Subject: Tall glass display cabinet

Hello,

We supply home-furnishing shops and need a tall, floor-standing glass display cabinet for people who collect glassware and ceramics. We expect to sell 200 a year, and each should cost no more than €700 to make.

It needs five display levels, mostly adjustable, for pieces up to 320 mm tall and 270 mm deep. Each level carries 15 kg, and no shelf may sag more than 2 mm. It is seen only from the front, where at least 60% should be clear glass. It should keep dust off. The finish is matt grey-green paint, and the place that hands touch every day must not show marks. No lock or lighting.

Wall space is 900 mm. It may come 430 mm out from the wall, including skirting boards up to 18 mm thick, and must be stood upright under a 2,350 mm ceiling. It often faces a passage, so open doors may reach at most 450 mm in front of it, and nothing may stand more than 5 mm proud of the shut doors. They should open at least 90 degrees, with one hand and no more than 30 N, from a point 800 to 1,250 mm above the floor.

Floors are up to 8 mm out of level under the cabinet. Two people install it, so the heaviest package is 70 kg at most. It must stand by itself with both doors open while they work. Once installed it must take a 200 N forward pull at the top, and 300 N pressed down on the free edge of an open door. EN 14749 applies, and all glass must break safely.

The maker is a furniture firm with panel saws, CNC routing, solid-wood machining, edge banding, veneer pressing, upholstery and spraying. It buys from glass, sheet-metal, casting, turning, plastics and fittings suppliers.

Regards

The designer's answer:

**A tall box beside a passage**

Five levels of 320 mm are the core of the height. With shelves, boards and a 60 mm plinth I settle on 2,060 mm, which leaves 363 to 408 mm clear on every level. Standing it up needs the diagonal of height and depth, √(2,060² + 370²) = 2,093 mm, or at most 2,136 mm with the wall brackets on, so it clears the 2,350 mm ceiling.

For width I could use all 900 mm. The shelves would then span 844 mm, and 8 mm glass with all of its 15 kg in the middle would sag 2.4 mm, over the 2 mm allowed. I take 800 mm.

One door across the whole front would swing nearly 800 mm into the passage. Two doors of 397 mm reach 378 mm, so it is a pair.

As only the front is seen, sides and back can be solid. I choose 18 mm MDF for the carcass: it is flat, takes paint well, and suits the €700 aim better than solid oak or glass sides. The back is 9 mm MDF, glued in a groove all round, and keeps the box square. An 18 mm back would add 10 kg and push the heaviest package to 71 kg.

**Opening a door with nothing to hold**

With only 5 mm allowed in front, a knob is out. A plain finger edge would need a gap wide enough for a finger between the shut doors, and dust would come through it. So I use magnetic push latches: press, and the door springs ajar.

One drill-in latch per door, 10 x 76 mm, sits in the front edge of the top. At hand height there is only glass to carry it. A second latch at the bottom could trip out of step with the first. The plunger works 242 mm from the hinge axis and travels 38 mm, so the door opens by atan(38/242) = 9 degrees and its edge stands 60 mm out. If both doors are released, about 15 mm lies between them, enough for a fingertip.

The latch needs 1.8 mm of press, so each shut door stands 4 mm off the carcass. A 1.5 mm buffer behind the lower corner leaves 2.5 mm there.

Hands would mark matt lacquer, so the meeting stiles are wrapped in dark leather, 1 mm thick and 130 mm high, centred 1,060 mm above the floor. Behind it is a recess for the finger that pulls the door on. The stile's edge is set back 2 mm there, which makes the centre gap 4 mm at the leather and 2 mm elsewhere.

**A thin frame round a long pane**

The door frames are 22 mm MDF. The hinge stile's 50 mm is a sum: 3 mm of wood, the 35 mm hinge cup, 3 mm of wood and a 9 mm glazing rebate. The meeting stile needs no cup and is 35 mm wide. The clear glass is 2 x 312 x 1,900 mm, or 72% of the front. With 80 mm frames all round it would be 53%.

The panes are 3 mm toughened glass, 324 x 1,912 mm, 4.6 kg each, and a finished door weighs about 8 kg. Glass of 4 mm would add 1.5 kg and pass the 9 kg that three ordinary hinges carry; the fourth that each door must get is for its height and the 300 N on its edge, not for heavier glass. Toughened glass to EN 12150 may vary by 2 mm at this length, so there is 3 mm of room all round and the pane stands on rubber setting blocks.

Foam tape, 6 x 1 mm, bonds the pane to the frame, and pinned beech beads close the rebate. The bond matters: 300 N on the free edge racks the frame, and each corner has only two dowels and its glue faces to resist that. Spread along the pane's side it is 300/(1,912 x 6) = 0.026 MPa in the tape.

The outer hinges are 1,800 mm apart. With 300 N on the edge and the door's own weight, the top one is pulled with (300 x 0.39 + 80 x 0.2)/1.8 = 74 N.

**Shelves**

The shelves are toughened glass, 756 x 312 mm. Taken as a beam on pads 744 mm apart, with 15 kg spread over it and its own weight, a 6 mm shelf sags 2.5 mm and an 8 mm one 1.1 mm, so they are 8 mm. Three lie on padded pins and move 64 mm up or down. If all four were loose, only the back would tie the 2 m sides together between top and bottom, and their front edges would be free to bow, so the second shelf from the floor is held in four screw-on clamps.

**Standing, levelling and staying up**

The worst case is with both doors open and the loose shelves not yet in. Then 45 kg of cabinet centred 135 mm from the rear edge and 16 kg of doors centred 547 mm from it balance at about 243 mm. The plinth's front is at 344 mm, so it stands with 100 mm in hand.

A pull at the top is another matter. With the doors shut, about 55 N tips it. Using the whole 430 mm, less the skirting board, would raise that only to about 65 N, far from 200 N. It must be fixed to the wall, and the depth can stay at 370 mm.

Two steel angle brackets on the top do this. Their legs stand up, where a screwdriver reaches the wall screws with the cabinet in place. Each takes 100 N; at a lever of 33 mm on a 40 x 3 mm section that is 100 x 33/60 = 55 MPa, well under the 235 MPa yield of S235. Slots let the brackets span a skirting board and follow the levelling.

Four M8 feet are hidden in the plinth and turned with a hexagon key through capped holes in the cabinet's floor. They give 10 mm. Beech corner blocks carry them and are let 12 mm into the long plinth rails, so the feet stand only 22 mm behind the plinth's face and the base stays wide.

**Making 200 a year**

Nothing here needs a mould or a press tool; the leather is folded over a simple form. The sides are routed and bored from the inner face in one set-up. Plinth rails and beads are mitred on a saw. Stiles are symmetric about mid-height, so one pattern serves both doors. The brackets are laser cut, bent and zinc plated. Glass is bought cut and toughened to size; hinges, latches, pins, clamps, feet and screws are standard.

Top and bottom are dowelled to one side, the back slides in, and the other side closes the box. The plinth is glued up round its blocks, then dowelled and screwed on. Door frames are glued, and frames and carcass lacquered. Leather, panes and beads follow, then fittings, the fixed shelf and the doors. On site the cabinet is anchored with the brackets' screws slack, levelled and tightened, and the loose shelves go in last.

**Check against the brief**

- Five levels, 320 x 270 mm pieces: met, at least 363 mm clear with the shelves in their middle holes, and 312 mm deep; three shelves adjust, and moving one takes 64 mm from a neighbouring level, which can leave as little as 299 mm, too low for a 320 mm piece.
- 15 kg a level, 2 mm sag: met by calculation, 1.1 mm with the load spread and 1.6 mm with all of it in the middle; all of it at the front edge is to be tested. The floor board rests on the plinth.
- Clear front: met, 72% against the 60% asked.
- Dust: partly missed. There is no seal, and 4 mm stays open behind the doors. Soft pile strips must close this and the gap between the doors, save for about 4 x 130 mm at the leather, where a strip would be in the finger's way; they must not push the doors open, and the opening force is to be tested with them on.
- Finger marks: leather at the touch point; wear to be tested.
- Finish: lacquer; its grey-green shade and matt sheen are still to be agreed with you on a sample. There is no lock or lighting.
- Width 800 of 900 mm; 389 of 430 mm from the wall with an 18 mm skirting; at most 2,136 of 2,350 mm to stand up: all met.
- Door reach 378 of 450 mm, 1 of 5 mm proud, 105 degrees of opening for the 90 asked (about 96 if walls 900 mm apart enclose the cabinet), leather 995 to 1,125 mm above the floor, within 800 to 1,250 mm: met.
- Opening force: to be tested. I estimate 10 to 20 N at the leather. The door flexes, so the leather goes in 5 to 7 mm before the latch trips.
- Floor 8 mm out: met, 10 mm. A raised plinth shows a gap beneath.
- Heaviest package: met, about 61 kg of the 75 kg total, with three shelves packed apart, which leaves 9 kg for packing under the 70 kg limit.
- Standing alone with doors open: met, with 100 mm in hand on the plinth and about 80 mm on the feet; a floor that falls 8 mm forwards takes nearly 30 mm of that until the cabinet is levelled. It is not safe to leave unanchored: about 30 N at the top then tips it on the plinth, and about 23 N on the feet.
- 200 N at the top: the brackets' bending strength is met by calculation. Their arm slots lie along the pull, so the grip of the tightened screws is to be tested; the wall itself must be judged on site. If they slip, the slots' closed ends stop the top within 20 mm. That is a lean of 20/2,060, or 0.6 degrees, and shifts the weight by about 10 of the 80 mm in hand on the feet, so the cabinet can't tip over.
- 300 N on an open door: to be tested, as the hinges are rated only for a door's weight, and makers' charts often ask for four on a door 2 m high. Each door must get a fourth, with the inner two set evenly about mid-height and clear of the shelves.
- EN 14749: to be tested. Panes and shelves are toughened, so all the glass breaks into small, blunt pieces, as you asked.
- €700: not costed; suppliers' prices and the firm's own hours must be added up before release. MDF, standard fittings and the absence of moulds and press tools serve it.

Two more trade-offs: each door's lower free corner is not latched and must be brought flush at the hinges, and only weight and friction stop a loose shelf from sliding forward. Loaded glass could fall on someone, so its two front pins must become plug-in supports that clamp the glass; their hold is to be tested with 15 kg on the shelf.

The model that follows does not yet have the pile strips, the fourth hinges or the clamping supports. The cabinet can't be released without them: the strips because you asked for dust to be kept off, the rest because someone could be hurt.

design.py (build123d, millimetres) builds the pieces and their assembly, and ends with product, the parts list, where each made piece names the folder of its shop programs. Its other words: bodies: what moves as one, the first standing still; joins: how the copies of a body hold; joints: a tree, each at 0 in the pose drawn; holds_by: the pair that keeps a setting, or hand, or load; followers: pushed along until they touch; order: each copy with the way it comes from, and how far; show: about six seconds of the product at work; stands: false if it is held, hung or bolted down; mounted: what a wall, door or bench holds; comes_out: pulls right out; prop: only held or worked on; carries: the load of its use; yearly: how many are made in a year; spec: the ratings, loads, sizes and flows of such a product.

FILE: design.py
"""Tall display cabinet: lacquered MDF, two push-to-open glass doors, four glass shelves, recessed plinth."""
import math
from build123d import *

# Carcass. x = 0 is its middle, y = 0 its rear edge.
WIDTH, DEPTH, HEIGHT, PLINTH_H = 800, 370, 2060, 60
BOARD, DOOR_T, EASE = 18, 22, 1  # board thicknesses
DOOR_GAP = 4  # room behind a shut door, to press it in
BOX_H, BOX_D, INNER_W = HEIGHT - PLINTH_H, DEPTH - DOOR_T - DOOR_GAP, WIDTH - 2 * BOARD
MID = PLINTH_H + BOX_H / 2
DECK_Z = (BOX_H - BOARD) / 2  # middle of top and bottom, from mid-height
BACK_T, BACK_FACE, BACK_LAP = 9, 19, 7.5  # back, glued in a groove all round
BACK_W, BACK_H = INNER_W + 2 * BACK_LAP, BOX_H - 2 * BOARD + 2 * BACK_LAP
GROOVE_W, GROOVE_D, GROOVE_R = BACK_T + 0.5, 8, 4
GROOVE_Y, GROOVE_L = GROOVE_W / 2 - BACK_FACE, BACK_H + 2 * GROOVE_R
DOWEL_D, DOWEL_L, DOWEL_IN_FACE = 8, 35, 11.5  # glued dowels
FACE_BORE, EDGE_BORE = DOWEL_IN_FACE + 0.5, DOWEL_L - DOWEL_IN_FACE + 1.5
BOX_DOWEL_Y = [-50 - 85 * i for i in range(4)]
PILOT, PILOT_DEEP = {3.5: 2.5, 4: 2.8}, 14.5  # pilot drill for each wood screw

# Plinth
INSET = DEPTH - BOX_D
PLINTH_W, PLINTH_D, PLINTH_Y = WIDTH - 2 * INSET, DEPTH - 2 * INSET, -DEPTH / 2
LONG_DOWEL, SHORT_DOWEL = 200, 90  # from each rail's middle
BLOCK, BLOCK_H, BLOCK_HOLE, BLOCK_SINK = 60, 46, 4.5, 8  # corner blocks
HOUSING_W, HOUSING_D, FOOT_IN = BLOCK + 0.2, 12, 16  # they are housed in the long rails, so that the feet stand close behind the plinth's face
BLOCK_SCREW_IN, BLOCK_SCREW = 28, 16  # their screws, behind and beside the foot
FOOT_X, FOOT_Y = (PLINTH_W - BLOCK) / 2 - BOARD, PLINTH_D / 2 - BOARD + HOUSING_D - FOOT_IN
HOUSING_X, BLOCK_Z = (PLINTH_W - HOUSING_W) / 2 - BOARD, PLINTH_H - BLOCK_H
FOOT_H, FOOT_STUD, FOOT_PITCH, FOOT_BORE, FOOT_RISE = 11, 40, 1.25, 10.5, 10  # M8 levelling feet, screwed in flush with the plinth
KEY_HOLE, FOOT_KEY, CAP_RIB = 8, 4, 0.15  # a hexagon key turns each foot through a hole in the bottom, which a ribbed cap shuts
NUT_M, NUT_H, NUT_FLANGE, NUT_T, NUT_BARREL, NUT_HOLE, NUT_SINK, NUT_PCD = 8, 12, 30, 1.8, 10, 4, 6.6, 21  # their screw-on tee nuts

# Doors
REVEAL, CENTRE_GAP, FRAME, MEETING = 2, 2, 50, 35
DOOR_X, DOOR_Y = REVEAL - WIDTH / 2, DOOR_T - DEPTH  # the left door's hinge edge and back face
OPEN_W, OPEN_H = -DOOR_X - CENTRE_GAP / 2 - FRAME - MEETING, BOX_H - 2 * FRAME
OPEN_X = DOOR_X + FRAME + OPEN_W / 2
REBATE_W, REBATE_D, PANE_T = 9, 14.5, 3  # glazed from behind; 3 mm glass keeps a door under the 9 kg of three hinges
PANE_ROOM, BED = 3, 1  # room all round for toughened glass to EN 12150 (+-2), and its bed of glazing tape
GLAZE_W, GLAZE_H, LIP, BEAD_T = OPEN_W + 2 * REBATE_W, OPEN_H + 2 * REBATE_W, DOOR_T - REBATE_D, REBATE_D - BED - PANE_T
PANE_W, PANE_H = GLAZE_W - 2 * PANE_ROOM, GLAZE_H - 2 * PANE_ROOM
BEAD_PLAY, LONG_ROW, SHORT_ROW, NAIL_PILOT = 0.6, [340 * (i - 2.5) for i in range(6)], (-80, 80), 1  # nailed beads
DOOR_DOWEL_Y, DOOR_DOWEL_IN, DOOR_BORE = -8, (12, 30), DOWEL_L / 2 + 1  # two dowels a corner
DOOR_DOWEL_Z = [s * (BOX_H / 2 - d) for s in (1, -1) for d in DOOR_DOWEL_IN]
HANDLE_H = 130
LEATHER, RELIEF = 1, 2  # its thickness, and how far the meeting edge is set back under it
FINGER_W, FINGER_R = 10, 8  # finger recess behind the leather, by which a door that stands ajar is pulled
FINGER_L = HANDLE_H + 2 * FINGER_R
SEAT_W, SEAT_AT = MEETING - RELIEF, (-(MEETING + RELIEF) / 2, LIP / 2 - DOOR_T)  # the lip that the leather wraps

# Concealed hinges with the standard 35 mm cup, 48 mm cup screws and 32 mm plate screws
HINGE_Z = (-900, 0, 900)  # the right door's three match the left door's
CUP, CUP_PLAY, CUP_DEEP, CUP_IN, CUP_SCREWS, CUP_SCREW_IN, CUP_FLANGE = 35, 0.5, 11.5, 4.5, 48, 6, 1.2
PLATE_BACK, PLATE_SCREWS, PLATE_T, SADDLE, HINGE_HOLE = 39.5, 32, 2, (10, 8), 4.2
PIVOT_DEEP, PIVOT_OUT, SWING = 8.6, 10.2, 105  # the hinge's links and their stop are drawn as one pin
CUP_X = BOARD - REVEAL + CUP_IN  # from the door's edge

# One drill-in push latch 10 x 76 a door, in the top. It throws the door 9 degrees, so that a finger fits between two released doors
LATCH_X, LATCH_D, LATCH_L, LATCH_PRESS, LATCH_TRAVEL = 150, 10, 76, 1.8, 38
PLUNGER_D, STRIKE_D, STRIKE_T, LATCH_RIB = 6.5, 15, 1.5, 0.25
BUFFER_X, BUFFER_D, BUFFER_T = 70, 8, 1.5  # backs a pressed door's lower corner, and leaves the latch its whole stroke

# Shelves, on the 32 mm system with 5 mm pin holes; the second from the floor is fixed
SHELF_W, SHELF_D, SHELF_T, SHELF_BACK = 756, 312, 8, 2
LOOSE_Z, FIXED_Z = (455, 1255, 1671), 839  # undersides, above the floor
SUPPORT_Y = (37 - BOX_D, -BACK_FACE - 25)
PIN_D, PIN_IN, PIN_BORE, PIN_DROP, LEDGE_W, LEDGE_OUT, LEDGE_T = 5, 8, 10, 4.5, 10, 16, 2  # supports of the loose shelves
PIN_STEPS = (-64, 0, 64)  # a spare hole over and under each pin
CLAMP_W, CLAMP_OUT, CLAMP_BACK, CLAMP_JAW, CLAMP_SET, PAD_T = 14, 14, 3, 5, 10, 1  # the fixed shelf's clamps
GRUB_D, GRUB_L, GRUB_PITCH, GRUB_KEY, GRUB_SOCKET, GRUB_TIP, GRUB_OUT = 4, 6, 0.7, 2, 2.5, 2, 1  # their nylon-tipped set screws
VASE_AT = (-178, -180, LOOSE_Z[1] + SHELF_T)

# Wall brackets on the top's rear edge, without which so tall a cabinet tips. Their legs stand up, in reach of a screwdriver
BRACKET_X, BRACKET_W, BRACKET_T, BRACKET_R, BRACKET_ARM, BRACKET_LEG, BRACKET_CORNER = 260, 40, 3, 3, 75, 44, 4
SLOT_X, SLOT_Y, SLOT_W, SLOT_TRAVEL = 10, -45, 5, 20  # the arm's slots span a skirting board
WALL_SLOT_Z, WALL_SLOT_W, WALL_SLOT_TRAVEL = 26, 6, 14  # the leg's upright slot follows the levelling feet
WALL_SCREW_Z = WALL_SLOT_Z + FOOT_RISE / 2
WALL_SCREW, BRACKET_SCREW, PLUG_D, PLUG_L, PLUG_BORE = (5, 50), (4, 17), 8, 40, 3.5  # screws, and plugs for masonry

BOTH = (-1, 1)
UP, DOWN = (Align.CENTER, Align.CENTER, Align.MIN), (Align.CENTER, Align.CENTER, Align.MAX)

# Rows of holes: diameter, depth, the way the drill points, and the mouths in the piece's coordinates
FEET = [(i * FOOT_X, PLINTH_Y + j * FOOT_Y) for i in BOTH for j in BOTH]
BLOCK_SCREWS = [(i * FOOT_X + s * BLOCK_SCREW, PLINTH_Y + j * (FOOT_Y - BLOCK_SCREW_IN)) for i in BOTH for j in BOTH for s in BOTH]
PLINTH_DOWELS = [(s * LONG_DOWEL, PLINTH_Y + j * (PLINTH_D - BOARD) / 2) for j in BOTH for s in BOTH] + \
                [(i * (PLINTH_W - BOARD) / 2, PLINTH_Y + s * SHORT_DOWEL) for i in BOTH for s in BOTH]
BRACKET_SCREWS = [(i * BRACKET_X + s * SLOT_X, SLOT_Y) for i in BOTH for s in BOTH]
DECK_HOLES = [(DOWEL_D, EDGE_BORE, (-i, 0, 0), [(i * INNER_W / 2, y, 0) for y in BOX_DOWEL_Y]) for i in BOTH]
LATCH_HOLES = [(LATCH_D, LATCH_L + 1, (0, 1, 0), [(i * LATCH_X, -BOX_D, 0) for i in BOTH])]
TOP_HOLES = [(PILOT[4], PILOT_DEEP, (0, 0, -1), [(x, y, BOARD / 2) for x, y in BRACKET_SCREWS])]
BOTTOM_HOLES = [(PILOT[4], PILOT_DEEP, (0, 0, 1), [(x, y, -BOARD / 2) for x, y in BLOCK_SCREWS]),
                (DOWEL_D, FACE_BORE, (0, 0, 1), [(x, y, -BOARD / 2) for x, y in PLINTH_DOWELS]),
                (KEY_HOLE, BOARD + 0.5, (0, 0, 1), [(x, y, -BOARD / 2) for x, y in FEET])]
CUP_HOLES = [(CUP, CUP_DEEP + 1, (0, -1, 0), [(CUP_X, 0, z) for z in HINGE_Z]),
             (PILOT[3.5], PILOT_DEEP, (0, -1, 0), [(CUP_X + CUP_SCREW_IN, 0, z + s * CUP_SCREWS / 2) for z in HINGE_Z for s in BOTH])]
HINGE_STILE_HOLES = [(DOWEL_D, DOOR_BORE, (-1, 0, 0), [(FRAME - REBATE_W, DOOR_DOWEL_Y, z) for z in DOOR_DOWEL_Z])]
MEETING_STILE_HOLES = [(DOWEL_D, DOOR_BORE, (1, 0, 0), [(REBATE_W - MEETING, DOOR_DOWEL_Y, z) for z in DOOR_DOWEL_Z])]
RAIL_HOLES = [(DOWEL_D, DOOR_BORE, (-i, 0, 0), [(i * GLAZE_W / 2, DOOR_DOWEL_Y, -d) for d in DOOR_DOWEL_IN]) for i in BOTH]
NUT_SCREWS = [at.position for at in PolarLocations(NUT_PCD / 2, 3)]
BLOCK_HOLES = [(FOOT_BORE, BLOCK_H + 4, (0, 0, 1), [(0, 0, 0)]), (PILOT[3.5], PILOT_DEEP, (0, 0, 1), [tuple(at) for at in NUT_SCREWS])]


def side_holes(hand):
    way = (hand, 0, 0)
    screws = [(0, DOOR_Y + PLATE_BACK, z + s * PLATE_SCREWS / 2) for z in HINGE_Z for s in BOTH]
    screws += [(0, y, FIXED_Z + SHELF_T / 2 - MID) for y in SUPPORT_Y]
    return [(PILOT[3.5], PILOT_DEEP, way, screws),
            (PIN_D, PIN_BORE, way, [(0, y, z - PIN_DROP + step - MID) for y in SUPPORT_Y for z in LOOSE_Z for step in PIN_STEPS]),
            (DOWEL_D, FACE_BORE, way, [(0, y, s * DECK_Z) for s in BOTH for y in BOX_DOWEL_Y])]


def plinth_holes(dowel):
    return [(DOWEL_D, EDGE_BORE, (0, 0, -1), [(s * dowel, BOARD / 2, PLINTH_H) for s in BOTH])]


def bead_holes(row):
    return [(NAIL_PILOT, REBATE_W + 1, (0, -1, 0), [(x, REBATE_W, BEAD_T / 2) for x in row])]


def bore(rows):
    """The drills of some rows of holes, to subtract from a piece."""
    with BuildPart(mode=Mode.PRIVATE) as drills:
        for d, deep, way, mouths in rows:
            with Locations([Plane(at, z_dir=way).location for at in mouths]):
                Cylinder(d / 2, deep, align=UP)
    return drills.part


# Made pieces

def make_side(hand):
    """Origin: inner face, rear edge, mid-height. hand is -1 at the left, 1 at the right."""
    with BuildPart() as side:
        with Locations((hand * BOARD / 2, -BOX_D / 2)):
            Box(BOARD, BOX_D, BOX_H)
        fillet(side.faces().sort_by(Axis((0, 0, 0), (hand, 0, 0)))[-1].edges(), EASE)
        with BuildSketch(Plane.YZ), Locations((GROOVE_Y, 0)):
            RectangleRounded(GROOVE_W, GROOVE_L, GROOVE_R)
        extrude(amount=hand * GROOVE_D, mode=Mode.SUBTRACT)
        add(bore(side_holes(hand)), mode=Mode.SUBTRACT)
    return side.part


def make_left_side():
    return make_side(-1)


def make_right_side():
    return make_side(1)


def make_deck(inward, holes):
    """Top or bottom. Origin: middle of the rear edge."""
    with BuildPart() as deck:
        with Locations((0, -BOX_D / 2)):
            Box(INNER_W, BOX_D, BOARD)
        with Locations((0, GROOVE_Y, inward * (BOARD - GROOVE_D) / 2)):
            Box(INNER_W, GROOVE_W, GROOVE_D, mode=Mode.SUBTRACT)
        add(bore(DECK_HOLES + holes), mode=Mode.SUBTRACT)
    return deck.part


def make_top():
    return make_deck(-1, TOP_HOLES + LATCH_HOLES)


def make_bottom():
    return make_deck(1, BOTTOM_HOLES)


def make_back():
    with BuildPart() as back:
        Box(BACK_W, BACK_T, BACK_H)
    return back.part


def make_mitred(length, width, height, holes):
    """A strip along x with both ends mitred. Origin: middle of the lower edge of its long face."""
    with BuildPart() as strip:
        with BuildSketch():
            Trapezoid(length, width, 45, align=(Align.CENTER, Align.MIN))
        extrude(amount=height)
        add(bore(holes), mode=Mode.SUBTRACT)
    return strip.part


def make_long_plinth_rail():
    with BuildPart() as rail:
        add(make_mitred(PLINTH_W, BOARD, PLINTH_H, plinth_holes(LONG_DOWEL)))
        with Locations([(i * HOUSING_X, BOARD - HOUSING_D / 2) for i in BOTH]):
            Box(HOUSING_W, HOUSING_D, PLINTH_H, align=UP, mode=Mode.SUBTRACT)
    return rail.part


def make_short_plinth_rail():
    return make_mitred(PLINTH_D, BOARD, PLINTH_H, plinth_holes(SHORT_DOWEL))


def make_long_bead():
    return make_mitred(GLAZE_H - BEAD_PLAY, REBATE_W, BEAD_T, bead_holes(LONG_ROW))


def make_short_bead():
    return make_mitred(GLAZE_W - BEAD_PLAY, REBATE_W, BEAD_T, bead_holes(SHORT_ROW))


def make_corner_block():
    """Origin: underside, on the foot's axis. x points away from the long rail."""
    with BuildPart() as block:
        with Locations((BLOCK / 2 - FOOT_IN, 0)):
            Box(BLOCK, BLOCK, BLOCK_H, align=UP)
        add(bore(BLOCK_HOLES), mode=Mode.SUBTRACT)
        with Locations([Location((BLOCK_SCREW_IN, s * BLOCK_SCREW, 0), (180, 0, 0)) for s in BOTH]):
            CounterSinkHole(BLOCK_HOLE / 2, BLOCK_SINK / 2, counter_sink_angle=90)
    return block.part


def make_hinge_stile():
    """Origin: back face, hinge edge, mid-height."""
    with BuildPart() as stile:
        Box(FRAME, DOOR_T, BOX_H, align=(Align.MIN, Align.MAX, Align.CENTER))
        fillet(stile.faces().sort_by(Axis.Y)[0].edges().sort_by(Axis.X)[:3], EASE)
        with Locations((FRAME - REBATE_W / 2, -REBATE_D / 2)):
            Box(REBATE_W, REBATE_D, BOX_H, mode=Mode.SUBTRACT)
        add(bore(CUP_HOLES + HINGE_STILE_HOLES), mode=Mode.SUBTRACT)
    return stile.part


def make_handle():
    """Leather, from the glass round the meeting stile's lip into the finger recess, in the stile's coordinates."""
    with BuildPart() as handle:
        with BuildSketch():
            with Locations(SEAT_AT):
                RectangleRounded(SEAT_W + 2 * LEATHER, LIP + 2 * LEATHER, 2 * LEATHER)
                RectangleRounded(SEAT_W, LIP, LEATHER, mode=Mode.SUBTRACT)
            with Locations((-FINGER_W, -REBATE_D - LEATHER)):
                Rectangle(MEETING, REBATE_D, align=(Align.MAX, Align.MIN), mode=Mode.SUBTRACT)
        extrude(amount=HANDLE_H / 2, both=True)
    return handle.part


def make_meeting_stile():
    """Origin: back face, meeting edge, mid-height."""
    with BuildPart() as stile:
        Box(MEETING, DOOR_T, BOX_H, align=(Align.MAX, Align.MAX, Align.CENTER))
        with BuildSketch(Plane.XZ), Locations((FINGER_R - RELIEF, 0)):  # relief for the leather
            SlotCenterToCenter(HANDLE_H, 2 * FINGER_R, rotation=90)
        extrude(amount=DOOR_T, mode=Mode.SUBTRACT)
        fillet(stile.faces().sort_by(Axis.Y)[0].edges().sort_by(Axis.X)[1:], EASE)
        with BuildSketch(Plane.XZ):  # finger recess
            RectangleRounded(2 * FINGER_W, FINGER_L, FINGER_R)
        extrude(amount=REBATE_D, mode=Mode.SUBTRACT)
        with Locations((REBATE_W / 2 - MEETING, -REBATE_D / 2)):
            Box(REBATE_W, REBATE_D, BOX_H, mode=Mode.SUBTRACT)
        with BuildSketch() as corners, Locations(SEAT_AT):  # the leather folds over rounded corners
            Rectangle(SEAT_W, LIP)
            RectangleRounded(SEAT_W, LIP, LEATHER, mode=Mode.SUBTRACT)
        extrude(corners.faces().sort_by_distance((-MEETING, 0, 0))[1:], amount=HANDLE_H / 2, both=True, mode=Mode.SUBTRACT)
        add(bore(MEETING_STILE_HOLES), mode=Mode.SUBTRACT)
    return stile.part


def make_door_rail():
    """Origin: back face, middle of the outer edge."""
    with BuildPart() as rail:
        Box(GLAZE_W, DOOR_T, FRAME, align=(Align.CENTER, Align.MAX, Align.MAX))
        fillet(rail.edges().filter_by(Axis.X).group_by(Axis.Y)[0].sort_by(Axis.Z)[-1], EASE)
        with Locations((0, -REBATE_D / 2, REBATE_W / 2 - FRAME)):
            Box(GLAZE_W, REBATE_D, REBATE_W, mode=Mode.SUBTRACT)
        with Locations([(i * (GLAZE_W - REBATE_W) / 2, -(DOOR_T + REBATE_D) / 2, -FRAME / 2) for i in BOTH]):  # steps for the stiles' lips
            Box(REBATE_W, LIP, FRAME, mode=Mode.SUBTRACT)
        add(bore(RAIL_HOLES), mode=Mode.SUBTRACT)
    return rail.part


def make_wall_bracket():
    """Origin: where the arm's underside meets the wall."""
    t = BRACKET_T
    with BuildPart() as bracket:
        with BuildSketch(Plane.YZ) as section:
            Polygon((-BRACKET_ARM, 0), (0, 0), (0, BRACKET_LEG), (-t, BRACKET_LEG), (-t, t), (-BRACKET_ARM, t), align=None)
            fillet(section.vertices().sort_by_distance((-t, t, 0))[0], BRACKET_R)
            fillet(section.vertices().sort_by_distance((0, 0, 0))[0], BRACKET_R + t)
        extrude(amount=BRACKET_W / 2, both=True)
        fillet(bracket.edges().filter_by(Axis.Z).group_by(Axis.Y)[0] + bracket.edges().filter_by(Axis.Y).group_by(Axis.Z)[-1], BRACKET_CORNER)
        with BuildSketch(), Locations([(s * SLOT_X, SLOT_Y - SLOT_TRAVEL / 2) for s in BOTH]):
            SlotCenterToCenter(SLOT_TRAVEL, SLOT_W, rotation=90)
        extrude(amount=t, mode=Mode.SUBTRACT)
        with BuildSketch(Plane.XZ), Locations((0, WALL_SLOT_Z)):
            SlotCenterToCenter(WALL_SLOT_TRAVEL, WALL_SLOT_W, rotation=90)
        extrude(amount=t, mode=Mode.SUBTRACT)
    return bracket.part


# Bought pieces. Fittings for the sides have x along the depth, y up and z out of the side's inner face.

def make_pane():
    with BuildPart() as pane:
        Box(PANE_W, PANE_T, PANE_H)
    return pane.part


def make_shelf():
    with BuildPart() as shelf:
        Box(SHELF_W, SHELF_D, SHELF_T, align=(Align.CENTER, Align.MAX, Align.MIN))
        chamfer(shelf.edges(), 0.5)
    return shelf.part


def make_glazing_tape():
    with BuildPart() as tape:  # four lengths from the roll, drawn as one
        with BuildSketch(Plane.XZ):
            Rectangle(PANE_W, PANE_H)
            Rectangle(OPEN_W, OPEN_H, mode=Mode.SUBTRACT)
        extrude(amount=BED / 2, both=True)
    return tape.part


def make_setting_block():
    with BuildPart() as block:
        Box(40, BED + PANE_T, PANE_ROOM, align=(Align.CENTER, Align.MIN, Align.MIN))
    return block.part


def make_turned(*profile):
    with BuildPart() as piece:
        with BuildSketch(Plane.XZ):
            Polygon(*profile, align=None)
        revolve(axis=Axis.Z)
    return piece.part


def make_dowel():
    r, h = DOWEL_D / 2 - 0.05, DOWEL_L / 2  # 8 over its flutes, drawn plain with 0.1 of room for glue
    return make_turned((0, -h), (r - 1, -h), (r, 1 - h), (r, h - 1), (r - 1, h), (0, h))


def make_wood_screw(d, length):
    with BuildPart() as screw:
        add(make_turned((0, 0), (d, 0), (d / 2, -d / 2), (d / 2, 1.2 * d - length), (0.1, -length), (0, -length)))
        with PolarLocations(0, 2, angular_range=180):
            Box(d, d / 5, d / 3, align=DOWN, mode=Mode.SUBTRACT)
    return screw.part


def make_washer_head_screw(d, length):
    r, head = 1.25 * d, 0.7 * d
    with BuildPart() as screw:
        add(make_turned((0, head), (0.6 * d, head), (0.9 * d, 1), (r, 1), (r, 0), (d / 2, 0), (d / 2, d - length), (0.1, -length), (0, -length)))
        with Locations((0, 0, head)), PolarLocations(0, 2, angular_range=180):
            Box(d, d / 5, d / 2, align=DOWN, mode=Mode.SUBTRACT)
    return screw.part

def make_wall_plug():
    r, bore_r = PLUG_D / 2, PLUG_BORE / 2  # drawn without its slits and teeth
    return make_turned((bore_r, 0), (bore_r, -PLUG_L), (r - 1, -PLUG_L), (r, 2 - PLUG_L), (r, 0))


def make_nail():
    return make_turned((0, 0), (0.9, 0), (0.9, -0.6), (0.6, -1.3), (0.6, -18), (0.1, -20), (0, -20))


def make_foot_nut():
    with BuildPart() as nut:
        Cylinder(NUT_FLANGE / 2, NUT_T, align=(Align.CENTER, Align.CENTER, Align.MIN))
        with Locations((0, 0, NUT_T)):
            Cylinder(NUT_BARREL / 2, NUT_H, align=(Align.CENTER, Align.CENTER, Align.MAX))
            with PolarLocations(NUT_PCD / 2, 3):
                CounterSinkHole(NUT_HOLE / 2, NUT_SINK / 2, depth=NUT_T, counter_sink_angle=90)
        Cylinder(NUT_M / 2, 3 * NUT_H, mode=Mode.SUBTRACT)  # the thread, at its major diameter
    return nut.part


def make_foot():
    top = FOOT_H + FOOT_STUD  # a steel stud in a nylon base, drawn as one piece
    with BuildPart() as foot:
        add(make_turned((0, 0), (12.5, 0), (12.5, 4), (7, 6), (7, FOOT_H), (NUT_M / 2, FOOT_H), (NUT_M / 2, top), (0, top)))
        with BuildSketch(Plane.XY.offset(top)):
            RegularPolygon(FOOT_KEY / 2, 6, major_radius=False)
        extrude(amount=-5, mode=Mode.SUBTRACT)
    return foot.part


def make_hole_cap():
    r = KEY_HOLE / 2
    ribs = [point for z in (-6, -4, -2) for point in ((r - 0.4, z), (r + CAP_RIB, z + 1.5), (r - 0.4, z + 1.5))]
    return make_turned((0, -6), *ribs, (r - 0.4, 0), (6, 0), (5, 0.8), (0, 0.8))


def make_hinge_plate():
    with BuildPart() as plate:
        with BuildSketch(), Locations((PLATE_BACK, 0)):
            SlotOverall(PLATE_SCREWS + 14, 14, rotation=90)
            Rectangle(38, 16)
        extrude(amount=PLATE_T)
        with Locations([(PLATE_BACK, s * PLATE_SCREWS / 2, PLATE_T) for s in BOTH]):
            CounterSinkHole(HINGE_HOLE / 2, 3.5, counter_sink_angle=90)
        with Locations((PLATE_BACK, 0, PLATE_T)):  # saddle that the arm clips on
            Box(38, *SADDLE, align=UP)
    return plate.part


def make_hinge_arm():
    neck = 11 - PIVOT_OUT
    with BuildPart() as arm:
        with Locations((PLATE_BACK - 3, 0, PLATE_T)):
            Box(46, 13, 10, align=UP)
        fillet(arm.edges().filter_by(Axis.X).group_by(Axis.Z)[-1], 1.5)
        with Locations((PLATE_BACK + 1, 0, PLATE_T)):
            Box(40, *SADDLE, align=UP, mode=Mode.SUBTRACT)
        with Locations((PLATE_BACK - 17, 0, 12), (PLATE_BACK + 8, 0, 12)):  # screws for side and depth
            Cylinder(3.2, 1.6)
            Box(5, 1, 1.6, mode=Mode.SUBTRACT)
        with BuildSketch(Plane.XZ):  # neck, cranked down to the pivot
            Polygon((-PIVOT_DEEP - 2.1, neck), (3, neck), (PLATE_BACK - 25, 5), (PLATE_BACK - 25, 12), (5, neck + 5), (-PIVOT_DEEP - 2.1, neck + 5), align=None)
            with Locations((-PIVOT_DEEP - 1.35, 6 - PIVOT_OUT)):
                Rectangle(1.5, 12)
            with Locations((-PIVOT_DEEP, -PIVOT_OUT)):
                Circle(1.5)
                Circle(1.03, mode=Mode.SUBTRACT)
        extrude(amount=3.8, both=True)
    return arm.part


def make_hinge_cup():
    with BuildPart() as cup:
        with BuildSketch(Plane.YZ):  # flange, on the door's back
            with Locations((0, CUP_IN)):
                Circle(CUP / 2 + CUP_FLANGE)
            with Locations((0, CUP_IN + CUP_SCREW_IN)):
                SlotOverall(CUP_SCREWS + 14, 13)
                with GridLocations(CUP_SCREWS, 0, 2, 1):
                    Circle(HINGE_HOLE / 2, mode=Mode.SUBTRACT)
        extrude(amount=CUP_FLANGE)
        with Locations(Location((CUP_FLANGE, 0, CUP_IN), (0, -90, 0))):
            Cylinder((CUP - CUP_PLAY) / 2, CUP_DEEP + CUP_FLANGE, align=UP)
            Cylinder(CUP / 2 - 0.6, CUP_DEEP + 0.7, align=UP, mode=Mode.SUBTRACT)
        with Locations(Location((-PIVOT_DEEP, 0, -PIVOT_OUT), (90, 0, 0))):
            Cylinder(1, 14.8)
    return cup.part


def make_latch_barrel():
    r, inside = LATCH_D / 2, PLUNGER_D / 2 + 0.1
    with BuildPart() as barrel:
        add(make_turned((0, -LATCH_L), (r - 0.8, -LATCH_L), (r, 0.8 - LATCH_L), (r, 0), (6.25, 0), (6.25, 0.6), (inside, 0.6), (inside, 2 - LATCH_L), (0, 2 - LATCH_L)))
        with PolarLocations(r, 4):  # ribs that bite the board
            Box(2 * LATCH_RIB, 0.8, 15, align=DOWN)
    return barrel.part


def make_latch_plunger():
    with BuildPart() as plunger:
        with Locations((0, 0, DOOR_GAP - STRIKE_T)):
            Cylinder(PLUNGER_D / 2, LATCH_TRAVEL + 14, align=DOWN)
    return plunger.part


def make_latch_strike():
    with BuildPart() as strike:
        with Locations((0, 0, DOOR_GAP)):
            Cylinder(STRIKE_D / 2, STRIKE_T, align=DOWN)  # glued on, so its screw hole is left out
    return strike.part


def make_door_buffer():
    r = BUFFER_D / 2
    return make_turned((0, DOOR_GAP), (0, DOOR_GAP - BUFFER_T), (r - 1, DOOR_GAP - BUFFER_T), (r, DOOR_GAP))


def make_shelf_pin():
    with BuildPart() as pin:
        with Locations((0, PIN_DROP - PAD_T - LEDGE_T / 2)):
            Box(LEDGE_W, LEDGE_T, LEDGE_OUT, align=UP)
        fillet(pin.edges().filter_by(Axis.Y).group_by(Axis.Z)[-1], 2)
        with BuildSketch(), Locations((0, LEDGE_T)):  # its plate stands up behind the shelf's end, which keeps it in its hole
            RectangleRounded(LEDGE_W, 3 * PIN_DROP, 2)
        extrude(amount=LEDGE_T)
        Cylinder(PIN_D / 2 - 0.05, PIN_IN, align=DOWN)  # slips in by hand
    return pin.part


def make_pin_pad():
    with BuildPart() as pad:
        with Locations((0, PIN_DROP - PAD_T / 2, LEDGE_OUT - 1)):
            Box(6, PAD_T, 10, align=DOWN)
    return pad.part


def make_shelf_clamp():
    """Origin: its fixing screw, level with the middle of the glass."""
    mouth = SHELF_T + 2 * PAD_T
    with BuildPart() as clamp:
        Box(CLAMP_W, mouth + 2 * CLAMP_JAW, CLAMP_OUT, align=UP)
        fillet(clamp.edges().filter_by(Axis.Y).group_by(Axis.Z)[-1], 4)
        with Locations((0, 0, CLAMP_BACK)):
            CounterSinkHole(1.9, 3.5, CLAMP_BACK, counter_sink_angle=90)
        with BuildSketch(Plane.XY.offset(CLAMP_BACK)):  # the mouth flares at both ends, to lead the glass in
            Rectangle(CLAMP_W, mouth)
            with GridLocations(CLAMP_W, mouth, 2, 2):
                Rectangle(2, 2, rotation=45)
        extrude(amount=CLAMP_OUT, mode=Mode.SUBTRACT)
        with Locations(Location((0, 0, CLAMP_SET), (-90, 0, 0))):
            Cylinder(GRUB_D / 2, mouth + CLAMP_JAW, align=UP, mode=Mode.SUBTRACT)
    return clamp.part


def make_clamp_pad():
    with BuildPart() as pad:
        with Locations((0, -SHELF_T / 2 - PAD_T, CLAMP_SET - 1)):
            Box(8, 1.2 * PAD_T, 6, align=(Align.CENTER, Align.MIN, Align.CENTER))  # the glass squeezes it by a sixth
    return pad.part


def make_grub_screw():
    r, tip = GRUB_D / 2, GRUB_TIP / 2  # only its nylon tip touches the glass; tip and screw are drawn as one piece
    with BuildPart() as screw:
        add(make_turned((0, 0), (tip, 0), (tip, GRUB_OUT), (r, GRUB_OUT), (r, GRUB_L), (0, GRUB_L)))
        with BuildSketch(Plane.XY.offset(GRUB_L)):
            RegularPolygon(GRUB_KEY / 2, 6, major_radius=False)
        extrude(amount=-GRUB_SOCKET, mode=Mode.SUBTRACT)
    return screw.part


def make_vase():
    with BuildPart() as vase:
        with BuildSketch(Plane.XZ):
            with BuildLine():
                Polyline((0, 20), (0, 0), (45, 0), (45, 16))
                Spline((45, 16), (76, 38), (90, 80), (82, 135), (63, 195))
                Line((63, 195), (59, 195))
                Spline((59, 195), (78, 135), (86, 80), (73, 41), (43, 20))
                Line((43, 20), (0, 20))
            make_face()
        revolve(axis=Axis.Z)
    return vase.part


# Places. The right door and its fittings are the left ones, turned half round about y.
HANDS = [Pos(0, 0, MID), Pos(0, 0, MID) * Rot(0, 180, 0)]
TO_X, TO_FRONT = Rot(0, 90, 0), Rot(90, 0, 0)
WALLS = [Plane((i * INNER_W / 2, 0, 0), x_dir=(0, -i, 0), z_dir=(-i, 0, 0)).location for i in BOTH]
HINGES = [hand * Pos(0, DOOR_Y, z) * WALLS[0] for hand in HANDS for z in HINGE_Z]
LATCHES = [Pos(i * LATCH_X, -BOX_D, MID + DECK_Z) * TO_FRONT for i in BOTH]
PINS = [Pos(0, y, z - PIN_DROP) * wall for z in LOOSE_Z for wall in WALLS for y in SUPPORT_Y]
CLAMPS = [Pos(0, y, FIXED_Z + SHELF_T / 2) * wall for wall in WALLS for y in SUPPORT_Y]
GRUBS = [at * Pos(0, SHELF_T / 2, CLAMP_SET) * Rot(-90, 0, 0) for at in CLAMPS]
BLOCKS = [Pos(x, y, BLOCK_Z) * Rot(0, 0, 90 if y < PLINTH_Y else -90) for x, y in FEET]
FOOT_NUTS = [at * Rot(180, 0, 0) for at in BLOCKS]
PLUGS = [Pos(i * BRACKET_X, 0, HEIGHT + WALL_SCREW_Z) * TO_FRONT for i in BOTH]
OPENINGS = [hand * Pos(OPEN_X, DOOR_Y) for hand in HANDS]
MEETINGS = [hand * Pos(-CENTRE_GAP / 2, DOOR_Y) for hand in HANDS]
LONG_BEADS = [at * Rot(0, a, 0) * Pos(0, 0, -GLAZE_W / 2) * TO_FRONT for at in OPENINGS for a in (90, 270)]
SHORT_BEADS = [at * Rot(0, a, 0) * Pos(0, 0, -GLAZE_H / 2) * TO_FRONT for at in OPENINGS for a in (0, 180)]
NAILS = [at * Pos(x, REBATE_W, BEAD_T / 2) * Rot(-90, 0, 0)
         for beads, row in ((LONG_BEADS, LONG_ROW), (SHORT_BEADS, SHORT_ROW)) for at in beads for x in row]

if __name__ == "__main__":
    dowel, screw, nail, shelf = make_dowel(), make_wood_screw(3.5, 16), make_nail(), make_shelf()
    assembly = Compound(children=[
        Location((-INNER_W / 2, 0, MID)) * make_left_side(),  # Left side-1
        Location((INNER_W / 2, 0, MID)) * make_right_side(),  # Right side-1
        Location((0, 0, MID + DECK_Z)) * make_top(),  # Top-1
        Location((0, 0, MID - DECK_Z)) * make_bottom(),  # Bottom-1
        Location((0, BACK_T / 2 - BACK_FACE, MID)) * make_back(),  # Back-1
        *[Pos(i * (INNER_W / 2 + DOWEL_IN_FACE - DOWEL_L / 2), y, MID + s * DECK_Z) * TO_X * dowel for i in BOTH for s in BOTH for y in BOX_DOWEL_Y],  # Carcass dowel
        *[Pos(0, PLINTH_Y) * Rot(0, 0, a) * Pos(0, -PLINTH_D / 2) * make_long_plinth_rail() for a in (0, 180)],  # Long plinth rail
        *[Pos(0, PLINTH_Y) * Rot(0, 0, a) * Pos(0, -PLINTH_W / 2) * make_short_plinth_rail() for a in (270, 90)],  # Short plinth rail
        *[Pos(x, y, PLINTH_H + DOWEL_IN_FACE - DOWEL_L / 2) * dowel for x, y in PLINTH_DOWELS],  # Plinth dowel
        *[at * make_corner_block() for at in BLOCKS],  # Corner block
        *[Pos(x, y, BLOCK_Z) * Rot(180, 0, 0) * make_wood_screw(4, 60) for x, y in BLOCK_SCREWS],  # Plinth screw
        *[at * make_foot_nut() for at in FOOT_NUTS],  # Foot nut
        *[at * Pos(p) * Pos(0, 0, NUT_T + 3.5 - NUT_SINK / 2) * screw for at in FOOT_NUTS for p in NUT_SCREWS],  # Nut screw
        *[Pos(x, y) * make_foot() for x, y in FEET],  # Levelling foot
        *[Pos(x, y, PLINTH_H + BOARD) * make_hole_cap() for x, y in FEET],  # Hole cap
        *[Pos(i * BRACKET_X, 0, HEIGHT) * make_wall_bracket() for i in BOTH],  # Wall bracket
        *[Pos(x, y, HEIGHT + BRACKET_T) * make_washer_head_screw(*BRACKET_SCREW) for x, y in BRACKET_SCREWS],  # Bracket screw
        *[at * make_wall_plug() for at in PLUGS],  # Wall plug
        *[at * Pos(0, 0, BRACKET_T) * make_washer_head_screw(*WALL_SCREW) for at in PLUGS],  # Wall screw
        *[at * make_shelf_pin() for at in PINS],  # Shelf pin
        *[at * make_pin_pad() for at in PINS],  # Pin pad
        *[at * make_shelf_clamp() for at in CLAMPS],  # Shelf clamp
        *[at * make_clamp_pad() for at in CLAMPS],  # Clamp pad
        *[at * Pos(0, 0, CLAMP_BACK) * screw for at in CLAMPS],  # Clamp screw
        *[at * make_grub_screw() for at in GRUBS],  # Clamp set screw
        *[Pos(0, -BACK_FACE - SHELF_BACK, z) * shelf for z in (*LOOSE_Z, FIXED_Z)],  # Shelf
        Location(VASE_AT) * make_vase(),  # Vase-1
        *[hand * Pos(DOOR_X, DOOR_Y) * make_hinge_stile() for hand in HANDS],  # Hinge stile
        *[at * make_meeting_stile() for at in MEETINGS],  # Meeting stile
        *[at * make_handle() for at in MEETINGS],  # Handle
        *[at * Rot(0, a, 0) * Pos(0, 0, BOX_H / 2) * make_door_rail() for at in OPENINGS for a in (180, 0)],  # Door rail
        *[at * Pos(i * GLAZE_W / 2, DOOR_DOWEL_Y, z) * TO_X * dowel for at in OPENINGS for i in BOTH for z in sorted(DOOR_DOWEL_Z)],  # Door dowel
        *[at * Pos(0, BED / 2 - REBATE_D) * make_glazing_tape() for at in OPENINGS],  # Glazing tape
        *[at * Pos(0, BED + PANE_T / 2 - REBATE_D) * make_pane() for at in OPENINGS],  # Pane
        *[Pos(i * OPEN_X + s * OPEN_W / 4, DOOR_Y - REBATE_D, MID - GLAZE_H / 2) * make_setting_block() for i in (1, -1) for s in BOTH],  # Setting block
        *[at * make_long_bead() for at in LONG_BEADS],  # Long bead
        *[at * make_short_bead() for at in SHORT_BEADS],  # Short bead
        *[at * nail for at in NAILS],  # Bead nail
        *[at * make_hinge_plate() for at in HINGES],  # Hinge plate
        *[at * make_hinge_arm() for at in HINGES],  # Hinge arm
        *[at * make_hinge_cup() for at in HINGES],  # Hinge cup
        *[at * Pos(PLATE_BACK, s * PLATE_SCREWS / 2, PLATE_T) * screw for at in HINGES for s in BOTH],  # Plate screw
        *[at * Pos(CUP_FLANGE + 3.5 - HINGE_HOLE / 2, s * CUP_SCREWS / 2, CUP_IN + CUP_SCREW_IN) * TO_X * screw for at in HINGES for s in BOTH],  # Cup screw
        *[at * make_latch_barrel() for at in LATCHES],  # Latch barrel
        *[at * make_latch_plunger() for at in LATCHES],  # Latch plunger
        *[at * make_latch_strike() for at in LATCHES],  # Latch strike
        *[Pos(i * BUFFER_X, -BOX_D, MID - DECK_Z) * TO_FRONT * make_door_buffer() for i in BOTH],  # Door buffer
    ])


def run(name, count, nth=0, start=0):
    """The names of the nth run of so many copies."""
    return [f"{name}-{start + nth * count + i + 1}" for i in range(count)]


def put(copies, way, travel):
    return {"put": copies, "from": way, "travel": travel}


def glued(firsts, seconds):
    return [[a, b, "glue"] for a in firsts for b in seconds]


def door_steps(n):
    inward, outward, behind = [1 - 2 * n, 0, 0], [2 * n - 1, 0, 0], [0, 1, 0]
    return [{"put": run("Hinge stile", 1, n)},
            put(run("Door dowel", 4, 2 * n), inward, 40), put(run("Door rail", 2, n), inward, 40),
            put(run("Door dowel", 4, 2 * n + 1), inward, 40), put(run("Meeting stile", 1, n), inward, 40),
            {"put": run("Handle", 1, n), "in_place": "wound"},  # folded on a form, then wrapped once round the stile
            put(run("Setting block", 2, n), behind, 30), put(run("Glazing tape", 1, n), behind, 30), put(run("Pane", 1, n), behind, 30),
            put(run("Long bead", 2, n), behind, 30), put(run("Short bead", 2, n), behind, 30),
            put(run("Bead nail", 6, 2 * n), inward, 25), put(run("Bead nail", 6, 2 * n + 1), outward, 25),
            put(run("Bead nail", 2, 2 * n, 24), [0, 0, 1 - 2 * n], 25), put(run("Bead nail", 2, 2 * n + 1, 24), [0, 0, 2 * n - 1], 25),
            put(run("Latch strike", 1, n) + run("Door buffer", 1, n), behind, 20),
            put(run("Hinge cup", 3, n) + run("Hinge arm", 3, n), behind, 30), put(run("Cup screw", 6, n), behind, 25)]


def door_joins(n):
    stiles, rails = run("Hinge stile", 1, n) + run("Meeting stile", 1, n), run("Door rail", 2, n)
    joins = glued(stiles, rails) + glued(run("Glazing tape", 1, n), stiles + rails + run("Pane", 1, n)) + glued(run("Handle", 1, n), stiles[1:])
    for i, dowel in enumerate(run("Door dowel", 8, n)):
        joins += glued([dowel], [stiles[i // 4], rails[i // 2 % 2]])
    return joins + glued(run("Latch strike", 1, n), [rails[1 - n]]) + glued(run("Setting block", 2, n) + run("Door buffer", 1, n), [rails[n]])


LACQUER, DOORS, SIDES, DECKS = "#a9a99b paint", ("left door", "right door"), ("Left side-1", "Right side-1"), ("Bottom-1", "Top-1")
PLINTH_RAILS = run("Long plinth rail", 2) + run("Short plinth rail", 2)
HINGE = {"bought": "clip-on concealed hinge with mounting plate, 35 mm cup, full overlay, unsprung, 105 deg", "material": "mild steel", "finish": "nickel-plated steel"}
LATCH = {"bought": "magnetic push latch 10 x 76, drill-in, 38 mm travel, with strike", "material": "pom", "finish": "grey plastic"}
CLAMP = {"bought": "screw-on clamp for 8 mm glass shelves, with rubber pad"}
PIN = {"bought": f"angle support for glass shelves, 5 mm pin, ledge {LEDGE_W} x {LEDGE_OUT} with clear pad, 15 kg"}
LATCH_ARM = INNER_W / 2 + PIVOT_OUT - LATCH_X
PRESSED, AJAR = (round(math.degrees(math.atan(mm / LATCH_ARM)), 2) for mm in (-LATCH_PRESS, LATCH_TRAVEL))

product = {
    "name": "Glass display cabinet",
    "yearly": 200,
    "pieces": {
        **{name: {"folder": name.lower().replace(" ", "_"), "material": "MDF", "finish": LACQUER}
           for name in ("Left side", "Right side", "Top", "Bottom", "Back", "Long plinth rail", "Short plinth rail", "Hinge stile", "Meeting stile", "Door rail")},
        "Long bead": {"folder": "long_bead", "material": "beech", "finish": LACQUER},
        "Short bead": {"folder": "short_bead", "material": "beech", "finish": LACQUER},
        "Corner block": {"folder": "corner_block", "material": "beech", "finish": "beech"},
        "Handle": {"folder": "handle", "material": "leather", "finish": "#282325 leather"},
        "Wall bracket": {"folder": "wall_bracket", "material": "mild steel S235", "finish": "zinc steel"},
        "Pane": {"bought": f"toughened glass {PANE_W:g} x {PANE_H:g} x {PANE_T}, ground edges", "material": "glass", "finish": "clear"},
        "Shelf": {"bought": f"toughened glass {SHELF_W} x {SHELF_D} x {SHELF_T}, edges polished to size +-1", "material": "glass", "finish": "#9fd0bb clear glass"},
        "Vase": {"bought": "glass vase 180 x 195", "material": "glass", "finish": "#3c100b gloss", "prop": True},
        "Glazing tape": {"bought": f"double-sided glazing tape {REBATE_W - PANE_ROOM} x {BED}, clear", "material": "acrylic foam", "finish": "clear"},
        "Door buffer": {"bought": f"self-adhesive door buffer {BUFFER_D} x {BUFFER_T}", "material": "polyurethane rubber", "finish": "clear"},
        "Setting block": {"bought": f"glazing setting block 40 x {BED + PANE_T} x {PANE_ROOM}", "material": "rubber EPDM", "finish": "black rubber"},
        **{name: {"bought": "wood dowel 8 x 35, beech, fluted", "material": "beech", "finish": "beech"} for name in ("Carcass dowel", "Plinth dowel", "Door dowel")},
        **{name: {"bought": "WOOD 3.5x16"} for name in ("Plate screw", "Cup screw", "Clamp screw", "Nut screw")},
        "Plinth screw": {"bought": "WOOD 4x60"},
        **{name: {"bought": f"washer-head wood screw {d} x {length}", "material": "zinc steel", "finish": "zinc steel",
                  "threads": [{"male": True, "d": d, "pitch": -0.45 * d, "from": [0, 0, 0], "to": [0, 0, -length]}]}
           for name, (d, length) in (("Bracket screw", BRACKET_SCREW), ("Wall screw", WALL_SCREW))},
        "Wall plug": {"bought": f"nylon wall plug {PLUG_D} x {PLUG_L}", "material": "PA6", "finish": "grey plastic"},
        "Bead nail": {"bought": "nail 1.2 x 20, lost head 1.8, steel", "material": "mild steel wire", "finish": "bright steel"},
        "Foot nut": {"bought": "screw-on tee nut M8 x 12, flange 30, steel", "material": "mild steel", "finish": "zinc steel", "grams": 11.4,
                     "threads": [{"male": False, "d": NUT_M, "pitch": FOOT_PITCH, "from": [0, 0, NUT_T - NUT_H], "to": [0, 0, NUT_T]}]},
        "Levelling foot": {"bought": "plinth leveller M8 x 40, base 25, hexagon socket 4 in the stud's end, 100 kg", "material": "zinc steel", "finish": "zinc steel", "grams": 20,
                           "threads": [{"male": True, "d": NUT_M, "pitch": FOOT_PITCH, "from": [0, 0, FOOT_H], "to": [0, 0, FOOT_H + FOOT_STUD]}]},

        "Hole cap": {"bought": "ribbed press-in cover cap for an 8 mm hole, head 12", "material": "LDPE", "finish": "#a9a99b plastic"},
        "Hinge plate": HINGE,
        "Hinge arm": HINGE,
        "Hinge cup": HINGE,
        "Latch barrel": LATCH,
        "Latch plunger": LATCH,
        "Latch strike": {**LATCH, "material": "zinc steel", "finish": "zinc steel"},
        "Shelf pin": {**PIN, "material": "mild steel", "finish": "nickel"},
        "Pin pad": {**PIN, "material": "silicone", "finish": "clear"},
        "Shelf clamp": {**CLAMP, "material": "zinc alloy", "finish": "nickel",
                        "threads": [{"male": False, "d": GRUB_D, "pitch": GRUB_PITCH, "from": [0, SHELF_T / 2 + PAD_T, CLAMP_SET], "to": [0, SHELF_T / 2 + PAD_T + CLAMP_JAW, CLAMP_SET]}]},
        "Clamp pad": {**CLAMP, "material": "rubber", "finish": "grey rubber"},
        "Clamp set screw": {"bought": "set screw with nylon tip M4 x 6, socket 2", "material": "steel, 45H", "finish": "black steel",
                            "threads": [{"male": True, "d": GRUB_D, "pitch": GRUB_PITCH, "from": [0, 0, GRUB_OUT], "to": [0, 0, GRUB_L]}]},
    },
    "bodies": {
        "carcass": list(SIDES),
        **{door: [copy for step in door_steps(n) for copy in step["put"] if "Hinge arm" not in copy] for n, door in enumerate(DOORS)},
        **{f"plunger {i}": [f"Latch plunger-{i}"] for i in (1, 2)},
        **{f"foot {i}": [f"Levelling foot-{i}"] for i in range(1, 5)},
    },
    "joins": [
        *glued(SIDES, DECKS), *glued(["Back-1"], SIDES + DECKS), *door_joins(0), *door_joins(1),
        *[join for i, dowel in enumerate(run("Carcass dowel", 16)) for join in glued([dowel], [SIDES[i // 8], DECKS[i // 4 % 2]])],
        *[join for i, dowel in enumerate(run("Plinth dowel", 8)) for join in glued([dowel], [PLINTH_RAILS[i // 2], "Bottom-1"])],
        *[join for i, block in enumerate(run("Corner block", 4)) for join in glued([block], [PLINTH_RAILS[i % 2], PLINTH_RAILS[2 + i // 2]])],
        *glued(PLINTH_RAILS[:2], PLINTH_RAILS[2:]),
        *[[cap, "Bottom-1", "press"] for cap in run("Hole cap", 4)],
        *[[barrel, "Top-1", "press"] for barrel in run("Latch barrel", 2)],
        *[[f"Shelf-{i // 4 + 1}", pad, "rests"] for i, pad in enumerate(run("Pin pad", 12))],
        ["Vase-1", "Shelf-2", "rests"],
    ],
    "joints": [
        # Open, a door swings free; shut, a 10 N magnet holds it to the plunger, which its cam locks until the next press
        *[{"name": door, "type": "hinge", "on": "carcass", "moves": door, "at": [i * (INNER_W / 2 + PIVOT_OUT), DOOR_Y - PIVOT_DEEP, MID],
           "axis": [0, 0, i], "range": [PRESSED, SWING], "holds_by": "hand"} for door, i in zip(DOORS, BOTH)],
        *[{"name": f"latch {i}", "type": "slide", "on": "carcass", "moves": f"plunger {i}", "at": list(at.position), "axis": [0, -1, 0],
           "range": [-LATCH_PRESS, LATCH_TRAVEL]} for i, at in enumerate(LATCHES, 1)],
        *[{"name": f"foot {i}", "type": "screw", "on": "carcass", "moves": f"foot {i}", "at": [x, y, BLOCK_Z], "axis": [0, 0, -1],
           "pitch": FOOT_PITCH, "range": [0, 360 * FOOT_STUD / FOOT_PITCH], "comes_out": True} for i, (x, y) in enumerate(FEET, 1)],
    ],
    "followers": [{"joint": f"latch {i}", "between": [f"Latch plunger-{i}", f"Latch strike-{i}"], "toward": 1} for i in (1, 2)],
    "order": [
        {"put": ["Left side-1"]},
        put(run("Carcass dowel", 8), [1, 0, 0], 30), put(list(DECKS), [1, 0, 0], 40), put(["Back-1"], [1, 0, 0], WIDTH),
        put(run("Carcass dowel", 8, 1), [1, 0, 0], 40), put(["Right side-1"], [1, 0, 0], 30),
        {"group": "plinth", "steps": [
            {"put": PLINTH_RAILS[:1]}, put(PLINTH_RAILS[2:], [0, 1, 0], 30), put(PLINTH_RAILS[1:2], [0, 1, 0], 30),
            put(run("Corner block", 4), [0, 0, 1], 60), put(run("Foot nut", 4), [0, 0, -1], 30),
            put(run("Nut screw", 12), [0, 0, -1], 25), put(run("Plinth dowel", 8), [0, 0, 1], 30)]},
        put(["@plinth"], [0, 0, -1], 30), put(run("Plinth screw", 8), [0, 0, -1], 80), put(run("Levelling foot", 4), [0, 0, -1], 60),
        put(run("Hole cap", 4), [0, 0, 1], 15),
        put(run("Latch barrel", 2) + run("Latch plunger", 2), [0, -1, 0], 90),
        *[step for n, way in enumerate(([1, 0, 0], [-1, 0, 0])) for step in (
            put(run("Hinge plate", 3, n), way, 20), put(run("Plate screw", 6, n), way, 25),
            put(run("Shelf clamp", 2, n) + run("Clamp pad", 2, n), way, 20), put(run("Clamp screw", 2, n), way, 30),
            put([copy for k in range(3) for name in ("Shelf pin", "Pin pad") for copy in run(name, 2, 2 * k + n)], way, 20))],
        put(["Shelf-4"], [0, -1, 0], DEPTH), put(run("Clamp set screw", 4), [0, 0, 1], 15),
        {"put": run("Shelf", 3), "path": [[0, 0, 10], [0, -DEPTH, 0]]}, {"put": ["Vase-1"], "path": [[0, 0, 10], [0, -DEPTH, 0]]},
        *[step for n, door in enumerate(DOORS) for step in (
            {"group": door, "steps": door_steps(n)}, put([f"@{door}"], [0, -1, 0], 80))],
        put(run("Wall bracket", 2), [0, 0, 1], 20), put(run("Bracket screw", 4), [0, 0, 1], 25),
        # On site the wall screws go in with the doors shut; all the brackets' screws stay a turn slack until the feet are set
        put(run("Wall plug", 2), [0, 1, 0], 20), put(run("Wall screw", 2), [0, -1, 0], 60),
    ],
    "show": [
        {"move": {door: PRESSED for door in DOORS}, "seconds": 0.4}, {"move": {door: AJAR for door in DOORS}, "seconds": 0.6},
        {"move": {"right door": SWING}, "seconds": 1.4}, {"move": {"left door": SWING}, "seconds": 1.4},
        {"move": {door: AJAR for door in DOORS}, "seconds": 1.8}, {"move": {door: 0 for door in DOORS}, "seconds": 0.6},
    ],
    "carries": [*[{"on": [shelf], "newtons": 150} for shelf in run("Shelf", 4)], {"on": ["Bottom-1"], "newtons": 250}],
    "stands": False, "mounted": run("Wall bracket", 2),  # its plinth carries it, but in use it is screwed to the wall against tipping
    "spec": {"size": [WIDTH, LEATHER + DEPTH + WALL_SCREW[1] - BRACKET_T, HEIGHT + BRACKET_LEG], "grams": 75000,  # over the wall brackets and their screws
             "loads": [{"on": "Top-1", "newtons": 200, "way": [0, -1, 0]}, {"on": "Meeting stile-1", "newtons": 300, "way": [0, 0, -1]}]},
}
